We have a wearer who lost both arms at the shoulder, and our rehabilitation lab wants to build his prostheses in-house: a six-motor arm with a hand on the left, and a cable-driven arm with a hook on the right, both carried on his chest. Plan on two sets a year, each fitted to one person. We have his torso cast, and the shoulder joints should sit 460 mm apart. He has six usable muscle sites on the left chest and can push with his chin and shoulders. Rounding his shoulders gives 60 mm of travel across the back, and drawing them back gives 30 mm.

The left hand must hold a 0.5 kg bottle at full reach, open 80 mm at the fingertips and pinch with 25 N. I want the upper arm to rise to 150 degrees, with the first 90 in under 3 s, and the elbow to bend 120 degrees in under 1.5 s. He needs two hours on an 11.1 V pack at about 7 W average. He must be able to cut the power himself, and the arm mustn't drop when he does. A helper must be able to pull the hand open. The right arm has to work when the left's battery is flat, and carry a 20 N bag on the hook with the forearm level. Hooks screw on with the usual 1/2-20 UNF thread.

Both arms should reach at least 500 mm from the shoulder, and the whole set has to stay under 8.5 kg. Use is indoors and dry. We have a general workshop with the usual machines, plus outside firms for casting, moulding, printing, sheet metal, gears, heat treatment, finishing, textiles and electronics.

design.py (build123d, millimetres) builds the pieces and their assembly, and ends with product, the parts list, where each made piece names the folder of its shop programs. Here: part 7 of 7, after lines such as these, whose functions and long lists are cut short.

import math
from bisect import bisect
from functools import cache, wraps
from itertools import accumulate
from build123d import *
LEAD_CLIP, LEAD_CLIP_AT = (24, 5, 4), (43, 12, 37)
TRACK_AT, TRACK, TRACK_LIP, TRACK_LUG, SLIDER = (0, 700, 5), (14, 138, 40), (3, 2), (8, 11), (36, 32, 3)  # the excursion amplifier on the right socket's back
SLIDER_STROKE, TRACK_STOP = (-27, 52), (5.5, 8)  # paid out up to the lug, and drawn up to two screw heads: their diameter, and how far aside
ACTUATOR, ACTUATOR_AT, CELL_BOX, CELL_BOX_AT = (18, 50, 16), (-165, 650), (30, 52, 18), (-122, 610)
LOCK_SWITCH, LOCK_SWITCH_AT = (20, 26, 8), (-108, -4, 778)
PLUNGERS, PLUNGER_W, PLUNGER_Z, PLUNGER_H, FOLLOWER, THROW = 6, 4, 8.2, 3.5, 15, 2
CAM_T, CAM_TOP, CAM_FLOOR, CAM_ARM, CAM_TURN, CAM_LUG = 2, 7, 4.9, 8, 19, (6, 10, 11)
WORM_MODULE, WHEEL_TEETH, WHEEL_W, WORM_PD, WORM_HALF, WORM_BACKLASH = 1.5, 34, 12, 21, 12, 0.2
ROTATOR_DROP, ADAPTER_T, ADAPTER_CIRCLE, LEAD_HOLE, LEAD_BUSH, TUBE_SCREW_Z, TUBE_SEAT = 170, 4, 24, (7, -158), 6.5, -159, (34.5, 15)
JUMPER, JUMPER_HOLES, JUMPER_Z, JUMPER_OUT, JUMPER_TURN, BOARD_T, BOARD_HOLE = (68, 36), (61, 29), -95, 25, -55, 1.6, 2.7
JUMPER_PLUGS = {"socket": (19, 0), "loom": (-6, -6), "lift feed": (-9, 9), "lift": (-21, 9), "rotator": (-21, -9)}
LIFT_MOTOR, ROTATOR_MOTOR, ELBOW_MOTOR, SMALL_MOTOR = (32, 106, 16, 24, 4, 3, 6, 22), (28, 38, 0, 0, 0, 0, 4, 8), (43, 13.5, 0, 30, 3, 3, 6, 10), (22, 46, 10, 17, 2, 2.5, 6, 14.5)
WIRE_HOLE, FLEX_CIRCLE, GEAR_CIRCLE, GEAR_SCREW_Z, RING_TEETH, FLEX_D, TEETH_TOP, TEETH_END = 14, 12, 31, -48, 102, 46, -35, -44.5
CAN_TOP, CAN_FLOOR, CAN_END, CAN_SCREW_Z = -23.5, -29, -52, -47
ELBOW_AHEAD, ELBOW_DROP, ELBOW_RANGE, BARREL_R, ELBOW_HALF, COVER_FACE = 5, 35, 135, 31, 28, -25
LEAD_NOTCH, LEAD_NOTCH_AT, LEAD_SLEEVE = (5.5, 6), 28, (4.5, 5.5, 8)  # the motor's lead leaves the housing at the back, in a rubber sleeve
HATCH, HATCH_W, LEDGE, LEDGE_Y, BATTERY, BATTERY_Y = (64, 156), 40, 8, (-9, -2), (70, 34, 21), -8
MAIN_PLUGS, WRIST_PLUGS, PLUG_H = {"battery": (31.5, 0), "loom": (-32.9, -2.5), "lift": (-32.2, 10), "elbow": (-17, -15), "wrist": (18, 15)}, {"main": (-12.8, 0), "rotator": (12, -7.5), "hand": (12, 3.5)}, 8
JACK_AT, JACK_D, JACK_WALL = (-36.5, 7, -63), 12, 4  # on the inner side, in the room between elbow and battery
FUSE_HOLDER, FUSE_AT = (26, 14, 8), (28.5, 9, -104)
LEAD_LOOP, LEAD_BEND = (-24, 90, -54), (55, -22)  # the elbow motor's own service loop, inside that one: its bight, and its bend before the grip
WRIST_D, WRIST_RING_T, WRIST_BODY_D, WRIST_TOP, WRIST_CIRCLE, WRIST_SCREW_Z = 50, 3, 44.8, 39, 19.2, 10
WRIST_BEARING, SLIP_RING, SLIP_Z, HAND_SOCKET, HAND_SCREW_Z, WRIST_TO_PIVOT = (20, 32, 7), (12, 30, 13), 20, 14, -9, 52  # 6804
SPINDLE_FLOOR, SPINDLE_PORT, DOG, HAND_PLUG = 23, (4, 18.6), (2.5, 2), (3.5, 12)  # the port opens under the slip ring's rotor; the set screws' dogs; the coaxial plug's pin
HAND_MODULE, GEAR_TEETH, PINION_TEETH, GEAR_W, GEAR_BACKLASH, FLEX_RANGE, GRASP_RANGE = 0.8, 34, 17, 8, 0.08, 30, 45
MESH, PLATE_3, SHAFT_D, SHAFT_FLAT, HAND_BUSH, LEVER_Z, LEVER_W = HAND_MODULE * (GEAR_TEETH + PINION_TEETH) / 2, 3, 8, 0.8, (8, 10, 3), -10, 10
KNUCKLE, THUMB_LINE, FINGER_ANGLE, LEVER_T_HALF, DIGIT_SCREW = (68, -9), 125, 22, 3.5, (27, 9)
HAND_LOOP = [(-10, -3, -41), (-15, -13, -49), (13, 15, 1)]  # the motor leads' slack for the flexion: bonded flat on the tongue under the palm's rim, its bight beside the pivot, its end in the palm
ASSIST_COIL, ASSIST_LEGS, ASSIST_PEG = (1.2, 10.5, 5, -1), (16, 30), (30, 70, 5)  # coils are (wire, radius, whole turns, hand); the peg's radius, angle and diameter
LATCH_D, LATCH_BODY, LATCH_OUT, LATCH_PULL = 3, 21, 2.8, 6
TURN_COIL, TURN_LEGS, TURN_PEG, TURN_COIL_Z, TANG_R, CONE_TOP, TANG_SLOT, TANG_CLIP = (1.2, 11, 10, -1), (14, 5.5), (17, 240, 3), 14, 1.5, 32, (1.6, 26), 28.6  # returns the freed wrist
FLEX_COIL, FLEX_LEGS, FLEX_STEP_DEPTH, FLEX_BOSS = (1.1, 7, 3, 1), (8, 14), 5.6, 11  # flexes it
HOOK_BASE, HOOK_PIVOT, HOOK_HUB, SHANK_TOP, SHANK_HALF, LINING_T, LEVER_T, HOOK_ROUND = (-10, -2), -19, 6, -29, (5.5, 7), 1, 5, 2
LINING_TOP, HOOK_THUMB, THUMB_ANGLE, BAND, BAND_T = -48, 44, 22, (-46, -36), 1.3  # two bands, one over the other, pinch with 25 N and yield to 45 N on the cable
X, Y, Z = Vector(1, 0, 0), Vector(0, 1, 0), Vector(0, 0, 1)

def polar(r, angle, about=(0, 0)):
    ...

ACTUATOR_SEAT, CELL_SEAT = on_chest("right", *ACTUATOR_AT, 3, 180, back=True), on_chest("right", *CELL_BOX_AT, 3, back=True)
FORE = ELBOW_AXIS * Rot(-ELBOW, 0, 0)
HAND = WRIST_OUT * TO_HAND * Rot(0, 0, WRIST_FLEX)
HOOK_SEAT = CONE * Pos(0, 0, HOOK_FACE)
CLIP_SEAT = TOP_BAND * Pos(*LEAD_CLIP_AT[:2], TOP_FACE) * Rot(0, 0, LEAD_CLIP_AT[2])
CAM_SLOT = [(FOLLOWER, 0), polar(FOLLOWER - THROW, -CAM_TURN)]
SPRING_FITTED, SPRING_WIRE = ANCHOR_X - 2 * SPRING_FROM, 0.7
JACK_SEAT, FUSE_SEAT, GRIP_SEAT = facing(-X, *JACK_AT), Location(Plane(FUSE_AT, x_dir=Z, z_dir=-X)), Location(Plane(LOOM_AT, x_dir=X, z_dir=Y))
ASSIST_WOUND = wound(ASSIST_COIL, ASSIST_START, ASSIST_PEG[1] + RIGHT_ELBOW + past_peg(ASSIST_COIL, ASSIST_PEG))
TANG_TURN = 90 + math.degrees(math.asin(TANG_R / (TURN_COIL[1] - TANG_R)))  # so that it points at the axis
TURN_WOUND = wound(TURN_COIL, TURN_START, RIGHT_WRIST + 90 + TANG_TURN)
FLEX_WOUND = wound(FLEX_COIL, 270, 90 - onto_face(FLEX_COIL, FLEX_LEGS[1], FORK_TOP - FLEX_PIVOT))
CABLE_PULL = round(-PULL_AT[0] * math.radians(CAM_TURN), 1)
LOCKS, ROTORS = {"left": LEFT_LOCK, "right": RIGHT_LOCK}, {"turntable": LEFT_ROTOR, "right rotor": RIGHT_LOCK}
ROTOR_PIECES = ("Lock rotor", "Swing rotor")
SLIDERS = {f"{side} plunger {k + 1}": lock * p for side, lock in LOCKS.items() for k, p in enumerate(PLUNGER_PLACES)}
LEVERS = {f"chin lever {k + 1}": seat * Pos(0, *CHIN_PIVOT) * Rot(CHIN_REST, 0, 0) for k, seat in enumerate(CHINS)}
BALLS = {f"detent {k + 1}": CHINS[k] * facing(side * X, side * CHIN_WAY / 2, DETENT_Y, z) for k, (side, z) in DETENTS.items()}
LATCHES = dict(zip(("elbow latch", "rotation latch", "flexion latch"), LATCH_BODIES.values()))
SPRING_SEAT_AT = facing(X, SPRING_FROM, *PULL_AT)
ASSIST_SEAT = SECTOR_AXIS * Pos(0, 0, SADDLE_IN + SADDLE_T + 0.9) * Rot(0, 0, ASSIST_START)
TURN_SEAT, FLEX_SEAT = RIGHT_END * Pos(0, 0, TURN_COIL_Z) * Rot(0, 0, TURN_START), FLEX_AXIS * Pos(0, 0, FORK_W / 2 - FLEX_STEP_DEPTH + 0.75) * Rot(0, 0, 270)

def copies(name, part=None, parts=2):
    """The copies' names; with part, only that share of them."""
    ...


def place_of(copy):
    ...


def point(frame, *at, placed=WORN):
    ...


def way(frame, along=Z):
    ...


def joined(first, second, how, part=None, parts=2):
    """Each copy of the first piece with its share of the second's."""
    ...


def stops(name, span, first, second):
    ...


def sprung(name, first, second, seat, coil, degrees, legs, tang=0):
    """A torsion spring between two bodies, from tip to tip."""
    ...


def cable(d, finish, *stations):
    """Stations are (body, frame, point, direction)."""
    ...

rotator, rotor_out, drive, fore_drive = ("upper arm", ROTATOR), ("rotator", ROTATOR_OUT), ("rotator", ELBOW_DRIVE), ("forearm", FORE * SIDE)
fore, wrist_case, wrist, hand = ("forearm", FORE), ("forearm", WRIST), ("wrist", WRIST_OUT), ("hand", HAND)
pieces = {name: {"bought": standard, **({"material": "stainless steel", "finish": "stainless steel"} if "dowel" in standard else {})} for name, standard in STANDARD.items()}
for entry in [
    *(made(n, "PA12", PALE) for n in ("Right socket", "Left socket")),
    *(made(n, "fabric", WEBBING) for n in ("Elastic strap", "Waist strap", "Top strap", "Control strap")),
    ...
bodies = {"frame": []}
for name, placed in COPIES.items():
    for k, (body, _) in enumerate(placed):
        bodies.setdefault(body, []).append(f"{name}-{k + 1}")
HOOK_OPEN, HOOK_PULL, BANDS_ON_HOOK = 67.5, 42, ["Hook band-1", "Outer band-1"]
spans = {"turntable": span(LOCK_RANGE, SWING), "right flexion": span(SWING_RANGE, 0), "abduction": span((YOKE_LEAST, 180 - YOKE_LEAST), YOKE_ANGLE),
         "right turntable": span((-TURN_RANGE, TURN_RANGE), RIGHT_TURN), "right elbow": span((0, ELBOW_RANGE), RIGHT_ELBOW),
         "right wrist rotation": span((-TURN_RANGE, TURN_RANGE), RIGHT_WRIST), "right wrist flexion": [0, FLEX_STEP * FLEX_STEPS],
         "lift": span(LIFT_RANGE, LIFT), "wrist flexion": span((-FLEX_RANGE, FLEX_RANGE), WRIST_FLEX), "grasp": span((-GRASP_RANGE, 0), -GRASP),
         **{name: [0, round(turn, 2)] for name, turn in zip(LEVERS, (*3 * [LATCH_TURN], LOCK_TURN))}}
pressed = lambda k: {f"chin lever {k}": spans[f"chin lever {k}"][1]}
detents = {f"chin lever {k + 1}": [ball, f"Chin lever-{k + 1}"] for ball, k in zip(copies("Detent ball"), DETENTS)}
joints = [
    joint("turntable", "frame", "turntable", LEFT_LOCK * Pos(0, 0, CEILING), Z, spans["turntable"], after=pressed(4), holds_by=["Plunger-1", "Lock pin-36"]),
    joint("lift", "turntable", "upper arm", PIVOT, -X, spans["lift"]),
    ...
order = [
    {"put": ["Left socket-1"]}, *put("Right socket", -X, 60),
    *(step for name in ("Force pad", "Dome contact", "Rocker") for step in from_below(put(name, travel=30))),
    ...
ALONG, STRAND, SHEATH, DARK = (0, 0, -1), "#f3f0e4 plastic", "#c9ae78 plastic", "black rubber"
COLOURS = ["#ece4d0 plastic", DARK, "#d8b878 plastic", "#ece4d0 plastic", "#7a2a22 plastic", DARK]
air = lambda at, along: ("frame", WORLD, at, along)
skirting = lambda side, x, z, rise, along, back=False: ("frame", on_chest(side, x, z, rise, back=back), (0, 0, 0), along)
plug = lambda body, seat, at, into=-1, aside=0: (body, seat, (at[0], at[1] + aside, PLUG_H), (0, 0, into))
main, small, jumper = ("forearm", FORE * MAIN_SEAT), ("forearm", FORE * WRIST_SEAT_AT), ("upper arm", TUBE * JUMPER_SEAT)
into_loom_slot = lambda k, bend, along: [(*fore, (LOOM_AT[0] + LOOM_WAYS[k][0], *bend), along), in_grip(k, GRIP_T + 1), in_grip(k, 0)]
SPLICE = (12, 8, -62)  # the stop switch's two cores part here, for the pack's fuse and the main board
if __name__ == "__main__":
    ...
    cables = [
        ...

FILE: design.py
        cable(2.4, COLOURS[0], plug(*jumper, JUMPER_PLUGS["rotator"], 1), (*jumper, (-38, -6, 8), (-0.6, 0.2, -1)), (*jumper, (LEAD_HOLE[1] - JUMPER_Z, -1.3, -8), -Z), (*rotator, (0, 0, 0), ALONG),
              (*rotator, (0, 0, CAN_FLOOR), ALONG)),
        cable(4.5, DARK, *((*drive, (*polar(r, LEAD_NOTCH_AT), COVER_FACE + LEAD_NOTCH[1] / 2), (*polar(1, LEAD_NOTCH_AT), 0)) for r in (ELBOW_MOTOR[0] / 2, BARREL_R + 2)),
              (*rotor_out, LEAD_LOOP, (0.1, 1, -0.5)), *into_loom_slot(3, LEAD_BEND, (0, -1, -0.85)), (*fore, (-11, 6, -44), (-0.4, 0.1, -0.8)), plug(*main, MAIN_PLUGS["elbow"])),
        cable(2.6, COLOURS[4], (*fore, (BATTERY[1] / 2, 6, -135), (1, 0.2, 0.8)), ("forearm", FORE * FUSE_SEAT, (-FUSE_HOLDER[0] / 2, 0, FUSE_HOLDER[2] / 2), X)),
        cable(2.6, COLOURS[4], ("forearm", FORE * FUSE_SEAT, (FUSE_HOLDER[0] / 2, 0, FUSE_HOLDER[2] / 2), X), (*fore, SPLICE, (-1, 0, 1))),
        cable(2.6, COLOURS[4], (*fore, SPLICE, (-0.5, 1, -1)), (*fore, (-2, 16, -88), ALONG), plug(*main, MAIN_PLUGS["battery"], aside=-2)),
        cable(2.6, DARK, (*fore, (-BATTERY[1] / 2, 7, -140), (-1, 0.5, 0.5)), (*fore, (-18, 15.5, -126), (0.8, 0.3, 1)), plug(*main, MAIN_PLUGS["battery"], aside=2)),
        cable(2, DARK, (*fore, (SPLICE[0] - 3, SPLICE[1], SPLICE[2]), (-1, -0.5, -0.5)), (*fore, (-20, 2, -73), (-0.6, 0, -1)), (*fore, (-21, 5, -125), ALONG),  # the screens' drain
              (*fore, (-BATTERY[1] / 2, 7, -140), (1, 0, -1))),
        *(cable(1.8, colour, (*fore, (-8, JACK_AT[1] + 2 * s, BATTERY[0] / 2 - sum(HATCH) / 2), Z), (*fore, (JACK_AT[0] + 18, JACK_AT[1] + 2 * s, JACK_AT[2]), -X)) for s, colour in zip((1, -1), COLOURS[4:])),
        cable(3, DARK, plug(*main, MAIN_PLUGS["wrist"], 1), (*fore, (10, 16.5, -105), (-0.5, 0, -1)), plug(*small, WRIST_PLUGS["main"])),
        cable(2.4, COLOURS[4], plug(*small, WRIST_PLUGS["rotator"], 1), (*wrist_case, (-7, 5, WRIST_TOP + SMALL_MOTOR[1]), ALONG)),
        cable(3, DARK, plug(*small, WRIST_PLUGS["hand"], 1), (*wrist_case, (3, 13, WRIST_TOP + SMALL_MOTOR[1]), (0, 0.4, -1)), (*wrist_case, (0, 13, WRIST_TOP + 2), ALONG), (*wrist_case, (0, 13, SLIP_Z + SLIP_RING[2]), ALONG)),
        cable(2.4, DARK, (*wrist, (0, 8, SLIP_Z), (0, -0.6, -1)), (*wrist, (0, 4.5, SPINDLE_PORT[1] - 0.5), (0, -1, -0.2)), (*wrist, (0, 2.6, HAND_PLUG[1] - 3), ALONG)),
        *(cable(1.4, COLOURS[4 + k], (*wrist, (0, s * 0.8, -14), ALONG), (*wrist, (0.8, s * 0.8, -21), ALONG), (*wrist, (-7, s * 0.8, -27.5), -X),
                (*wrist, Vector(HAND_LOOP[0]) + s * 0.8 * Y, (0, -0.7, -1)), (*wrist, Vector(HAND_LOOP[1]) + s * 0.8 * Y, (-0.7, 0, -1)), (*hand, Vector(HAND_LOOP[2]) - s * X, (0.4, 0, 1)), *way_on)
          for k, (s, way_on) in enumerate(((1, [(*hand, (MESH - 5, 9.8, 6), (0.5, -1, 0))]), (-1, [(*hand, (36, 16, 0), X), (*hand, (44, 1.4, 0), (0, -1, 0))])))),
        *(cable(1.6, colour, ("frame", Pos(*LOCK_SWITCH_AT), (x + 2 * k, LOCK_SWITCH[1] / 2, 4), (0, 1, 0.2)), skirting("right", past + 26 + 2 * k, 750, 7, (1, -1.5, 0), True),
                skirting("right", past + 2 * k, TRACK_AT[1], 7, -Y, True), ("frame", seat, (s * (1 - 2 * k), s * size[1] / 2, 8), (0, -s, 0)))
          for x, past, seat, size, s in ((3, -156, CELL_SEAT, CELL_BOX, 1), (-5, -163, ACTUATOR_SEAT, ACTUATOR, -1)) for k, colour in enumerate(COLOURS[4:])),
        cable(2, DARK, ("frame", CLIP_SEAT, (2 - LEAD_CLIP[0] / 2, -LEAD_CLIP[1] / 2, LEAD_CLIP[2] / 2), (0, -1, 0.1)), air((82, -134, 570), (0.1, 0, -1)), air((104, -136, 440), (0.4, 0, -1)), air((178, -112, 290), (0.5, 0.3, -1))),  # the hanging lead
    ]

    product = {
        "name": "Bilateral shoulder-level arm prostheses, worn: six-motor robot arm with hand, and cable-driven arm with hook",
        "yearly": 2,
        "pieces": pieces,
        "bodies": bodies,
        "joins": [
            *(j for name in ("Amplifier", "Power switch", "Filter box", "Test connector", "Force pad", "Dome contact", "Rocker") for j in joined(name, "Left socket", "glue")),
            *(j for name in ("Lock switch", "Lock battery", "Lock actuator") for j in joined(name, "Right socket", "glue")),
            *([rivet, f"{'Right' if place_of(rivet).position.X < 0 else 'Left'} socket-1", "press"] for rivet in copies("Cap rivet")),
            *joined("Lead clip", "Top strap", "glue"), *joined("Lead sleeve", "Elbow housing", "glue"), *joined("Mount liner", "Mounting ring", "glue"), *joined("Plunger guide", "Lock base", "glue"),
            *joined("Waist fastener", "Waist strap", "sew"), *joined("Top fastener", "Top strap", "sew"),
            *(j for a, b in (("Chin pin", "Chin housing"), ("Fairlead pin", "Chin housing"), ("Follower pin", "Plunger"),
                             ("Wheel dowel", "Wheel post"), ("Wheel dowel", "Worm wheel"), ("Lift bush", "Worm housing"), ("Top bearing inner ring", "Worm"), ("Low bearing inner ring", "Worm"),
                             ("Rotator stop pin", "Upper ring"), ("Upper ring", "Ring gear"), ("Neck dowel", "Neck plate"), ("Lid insert", "Forearm shell"),
                             ("Hinge bush", "Hinge axle"), ("Hinge axle", "Yoke"), ("Axle pin", "Hinge axle"), ("Axle pin", "Yoke"),
                             ("Elbow bearing outer ring", "Elbow housing"), ("Elbow bearing inner ring", "Output hub"), ("Stub bush", "Idle frame"), ("Cross pin", "Hand shaft"),
                             ("Hand stop pin", "Motor plate"), ("Pinion bush", "Gear bridge"), ("Turntable stop pin", "Elbow plate"), ("Sector bush", "Elbow cheek"), ("Sector stop pin", "Elbow cheek"), ("Wrist bush", "Wrist collar"), ("Anchor pin", "Wrist collar"),
                             ("Lead bush", "Rotator adapter"), ("Rotation stop pin", "Wrist cone"), ("Cable guide", "Wrist cone"), ("Flexion pin", "Wrist cone"), ("Flexion stop pin", "Wrist cone")) for j in joined(a, b, "press")),
            *([bush, plate, "press"] for k, plate in enumerate(("Motor plate-1", "Side plate-1")) for bush in copies("Hand bush", k)),
            *([copy, f"{rotor}-1", "press"] for k, rotor in enumerate(ROTOR_PIECES) for name in ("Lock pin", "Lock bearing inner ring") for copy in copies(name, k)),
            *([f"{a}-1", f"{b}-1", "glue"] for a, b in (("Humeral tube", "Motor collar"), ("Slip ring rotor", "Wrist spindle"), ("Board saddle", "Humeral tube"), ("Battery", "Battery lid"),
                                                       ("Pack fuse", "Forearm shell"), ("Loom grip", "Forearm shell"),
                                                       ("Wrist cuff", "Wrist tongue"), ("Coaxial plug", "Wrist tongue"), ("Coaxial socket", "Wrist spindle"), ("Hand pinion", "Flexion motor shaft"), ("Turntable", "Upper shell"),
                                                       ("Elbow cap", "Elbow plate"), ("Hook lining", "Fixed finger"), ("Friction washer", "Elbow plate"))),
            ["Hand pinion-2", "Grasp motor shaft-1", "glue"], ["Hook lining-2", "Moving finger-1", "glue"], *joined("Saddle strap", "Right forearm", "glue"),
            *joined("Lock bearing outer ring", "Lock stator", "glue"),  # retaining compound, which sets once the cap has preloaded the pair
            ["Spindle circlip-1", "Wrist spindle-1", "snap"], *joined("Cone circlip", "Wrist cone", "snap"),
            ["Hook band-1", "Fixed finger-1", "tie"], ["Outer band-1", "Hook band-1", "tie"],  # they grip by their own stretch
        ],
        "joints": joints,
        "stops": [
            *stops("turntable", spans["turntable"], "Lock rotor-1", "Plunger guide-1"), *stops("right flexion", spans["right flexion"], "Swing rotor-1", "Plunger guide-2"),
            *stops("lift", spans["lift"][:1], "Motor collar-1", "Wheel post-1"), *stops("lift", spans["lift"][1:], "Worm housing-1", "Wheel post-1"),
            *stops("wrist flexion", spans["wrist flexion"], "Hand stop pin-1", "Hand gear-1"), *stops("grasp", spans["grasp"][:1], "Hand gear-2", "Hand stop pin-2"),
            *stops("abduction", spans["abduction"], "Yoke-1", "Hinge block-1"), *stops("right turntable", spans["right turntable"], "Turntable stop pin-1", "Turntable-1"),
            *stops("right elbow", spans["right elbow"], "Lock sector-1", "Sector stop pin-1"), *stops("right wrist rotation", spans["right wrist rotation"], "Rotation stop pin-1", "Wrist collar-1"),
            *stops("right wrist flexion", spans["right wrist flexion"], "Flexion block-1", "Flexion stop pin-1"), *stops("hook", [HOOK_OPEN], "Moving finger-1", "Fixed finger-1"),
            *(s for k, name in enumerate(LEVERS) for s in stops(name, [0], f"Chin lever-{k + 1}", f"Fairlead pin-{2 * k + 1}")),
            *(s for k in (1, 2, 3) for s in stops(f"chin lever {k}", spans[f"chin lever {k}"][1:], f"Latch pin-{k}", f"Latch body-{k}")),
            *stops("chin lever 4", spans["chin lever 4"][1:], "Chin lever-4", "Chin housing-4"),
            *stops("harness", SLIDER_STROKE[:1], "Harness slider-1", "Right socket-1"), *stops("harness", SLIDER_STROKE[1:], "Harness slider-1", "Track stop screw-1"),
        ],
        "loops": [{"between": [f"{name.split()[0]} cam", name], "type": "slot", "at": point(at, FOLLOWER, 0, (CAM_FLOOR + CAM_TOP) / 2), "axis": way(at), "along": way(at, (Vector(CAM_SLOT[1]) - Vector(CAM_SLOT[0])).normalized())}
                  for name, at in SLIDERS.items()],
        "couples": [
            {"follows": "worm", "drive": "lift", "ratio": WHEEL_TEETH, "between": ["Worm-1", "Worm wheel-1"]},
            {"follows": "rotator wave", "drive": "humeral rotation", "ratio": RING_TEETH / 2 - 1, "between": ["Rotator wave generator-1", "Rotator flexspline-1"], "unit": True},
            {"follows": "elbow wave", "drive": "elbow", "ratio": -100, "between": ["Elbow wave generator-1", "Elbow flexspline-1"], "unit": True},
            {"follows": "flexion pinion", "drive": "wrist flexion", "ratio": GEAR_TEETH / PINION_TEETH, "between": ["Hand pinion-1", "Hand gear-1"]},
            {"follows": "grasp pinion", "drive": "grasp", "ratio": -GEAR_TEETH / PINION_TEETH, "between": ["Hand pinion-2", "Hand gear-2"]},
            {"follows": "thumb", "drive": "grasp", "ratio": -1, "between": ["Hand gear-3", "Hand gear-2"]},
            *({"follows": name, "drive": lever, "ratio": LATCH_PULL / spans[lever][1], "cable": True} for name, lever in zip(LATCHES, LEVERS)),
            {"follows": "left cam", "drive": "chin lever 4", "ratio": CAM_TURN / spans["chin lever 4"][1], "cable": True},
            {"follows": "right cam", "drive": "lock actuator", "ratio": CAM_TURN / CABLE_PULL, "cable": True},
            {"follows": "harness", "drive": "hook", "ratio": HOOK_PULL / 2 / HOOK_OPEN, "cable": True},
            {"follows": "lift tab", "drive": "right elbow", "ratio": -0.95, "cable": True},
        ],
        "followers": [{"joint": name, "between": pair, "toward": 1} for name, pair in zip(BALLS, detents.values())],
        "slings": [["Control strap-1", "frame", "slider"]],
        "springs": [{"copy": f"Lock spring-{k + 1}", "from": [f"{side} cam", point(lock * SPRING_SEAT_AT, 0, 0, 0)], "to": ["frame", point(lock * SPRING_SEAT_AT, 0, 0, SPRING_FITTED)]} for k, (side, lock) in enumerate(LOCKS.items())]
        + [{"copy": band, "from": ["hook", point(HOOK_SEAT, 0, SHANK_HALF[1] + k * BAND_T, sum(BAND) / 2)], "to": ["hook finger", point(HOOK_SEAT, 0, -SHANK_HALF[1] - k * BAND_T, sum(BAND) / 2)]}
           for k, band in enumerate(BANDS_ON_HOOK)]
        + [sprung("Assist spring", "right forearm", "right elbow", ASSIST_SEAT, ASSIST_COIL, ASSIST_WOUND, ASSIST_LEGS),
           sprung("Rotation spring", "right forearm", "wrist cone", TURN_SEAT, TURN_COIL, TURN_WOUND, TURN_LEGS, TANG_TURN),
           sprung("Flexion spring", "hook", "wrist cone", FLEX_SEAT, FLEX_COIL, FLEX_WOUND, FLEX_LEGS)],
        "drives": [
            {"joint": "lift", "by": ["Lift motor-1", "Lift motor shaft-1"], "rated": 18, "peak": 30, "speed": 44, "brake": True},  # the motor's reverse-locking clutch
            {"joint": "humeral rotation", "by": ["Rotator motor-1", "Rotator motor shaft-1"], "rated": 7, "peak": 11, "speed": 60, "brake": True},
            {"joint": "elbow", "by": ["Elbow motor-1", "Elbow motor shaft-1"], "rated": 7, "peak": 14, "speed": 120, "brake": True},
            {"joint": "wrist rotation", "by": ["Wrist motor-1", "Wrist motor shaft-1"], "rated": 1.5, "peak": 2.2, "speed": 78, "brake": True},
            {"joint": "wrist flexion", "by": ["Flexion motor-1", "Flexion motor shaft-1"], "rated": 2, "peak": 3, "speed": 60, "brake": True},
            {"joint": "grasp", "by": ["Grasp motor-1", "Grasp motor shaft-1"], "rated": 4.7, "peak": 9, "speed": 90, "brake": True},
        ],
        "tools": [{"on": "Hand palm-1", "at": point(HAND, KNUCKLE[0] + 20, 20, 0), "payload_kg": 0.5}],
        "cables": cables,
        "order": order,
        "show": [
            {"move": {"lift": 18, "elbow": 38, "humeral rotation": -38, "wrist flexion": 12}, "seconds": 1.6},
            {"move": {"wrist rotation": -40, **pressed(1), **pressed(2)}, "seconds": 0.7},
            {"move": {"wrist rotation": 0, "right elbow": 67.5, "right wrist rotation": -60, "hook": 50, **pressed(4), "lock actuator": CABLE_PULL}, "seconds": 1.1},
            {"move": {"turntable": 40, "lift": 45, "elbow": -45, "humeral rotation": 10, "wrist flexion": -25, "right flexion": 30, "abduction": 15, "hook": 0}, "seconds": 1.6},
            {"move": {"grasp": -15, "chin lever 1": 0, "chin lever 2": 0, "chin lever 4": 0, "lock actuator": 0}, "seconds": 0.8},
        ],
        "carries": [{"on": ["Fingers-1"], "newtons": 5}, {"on": ["Fixed finger-1"], "newtons": 20}],
        "tolerances": {"together": [["Yoke", "Hinge axle"]]},  # the reamer is run through both once the axle is pressed home
        "stands": False,
        "mounted": ["Left socket-1", "Right socket-1"],  # they are strapped on the wearer's torso
        "spec": {"grams": 7500, "volts": 11.1, "watts": 7, "run_hours": 2},
    }
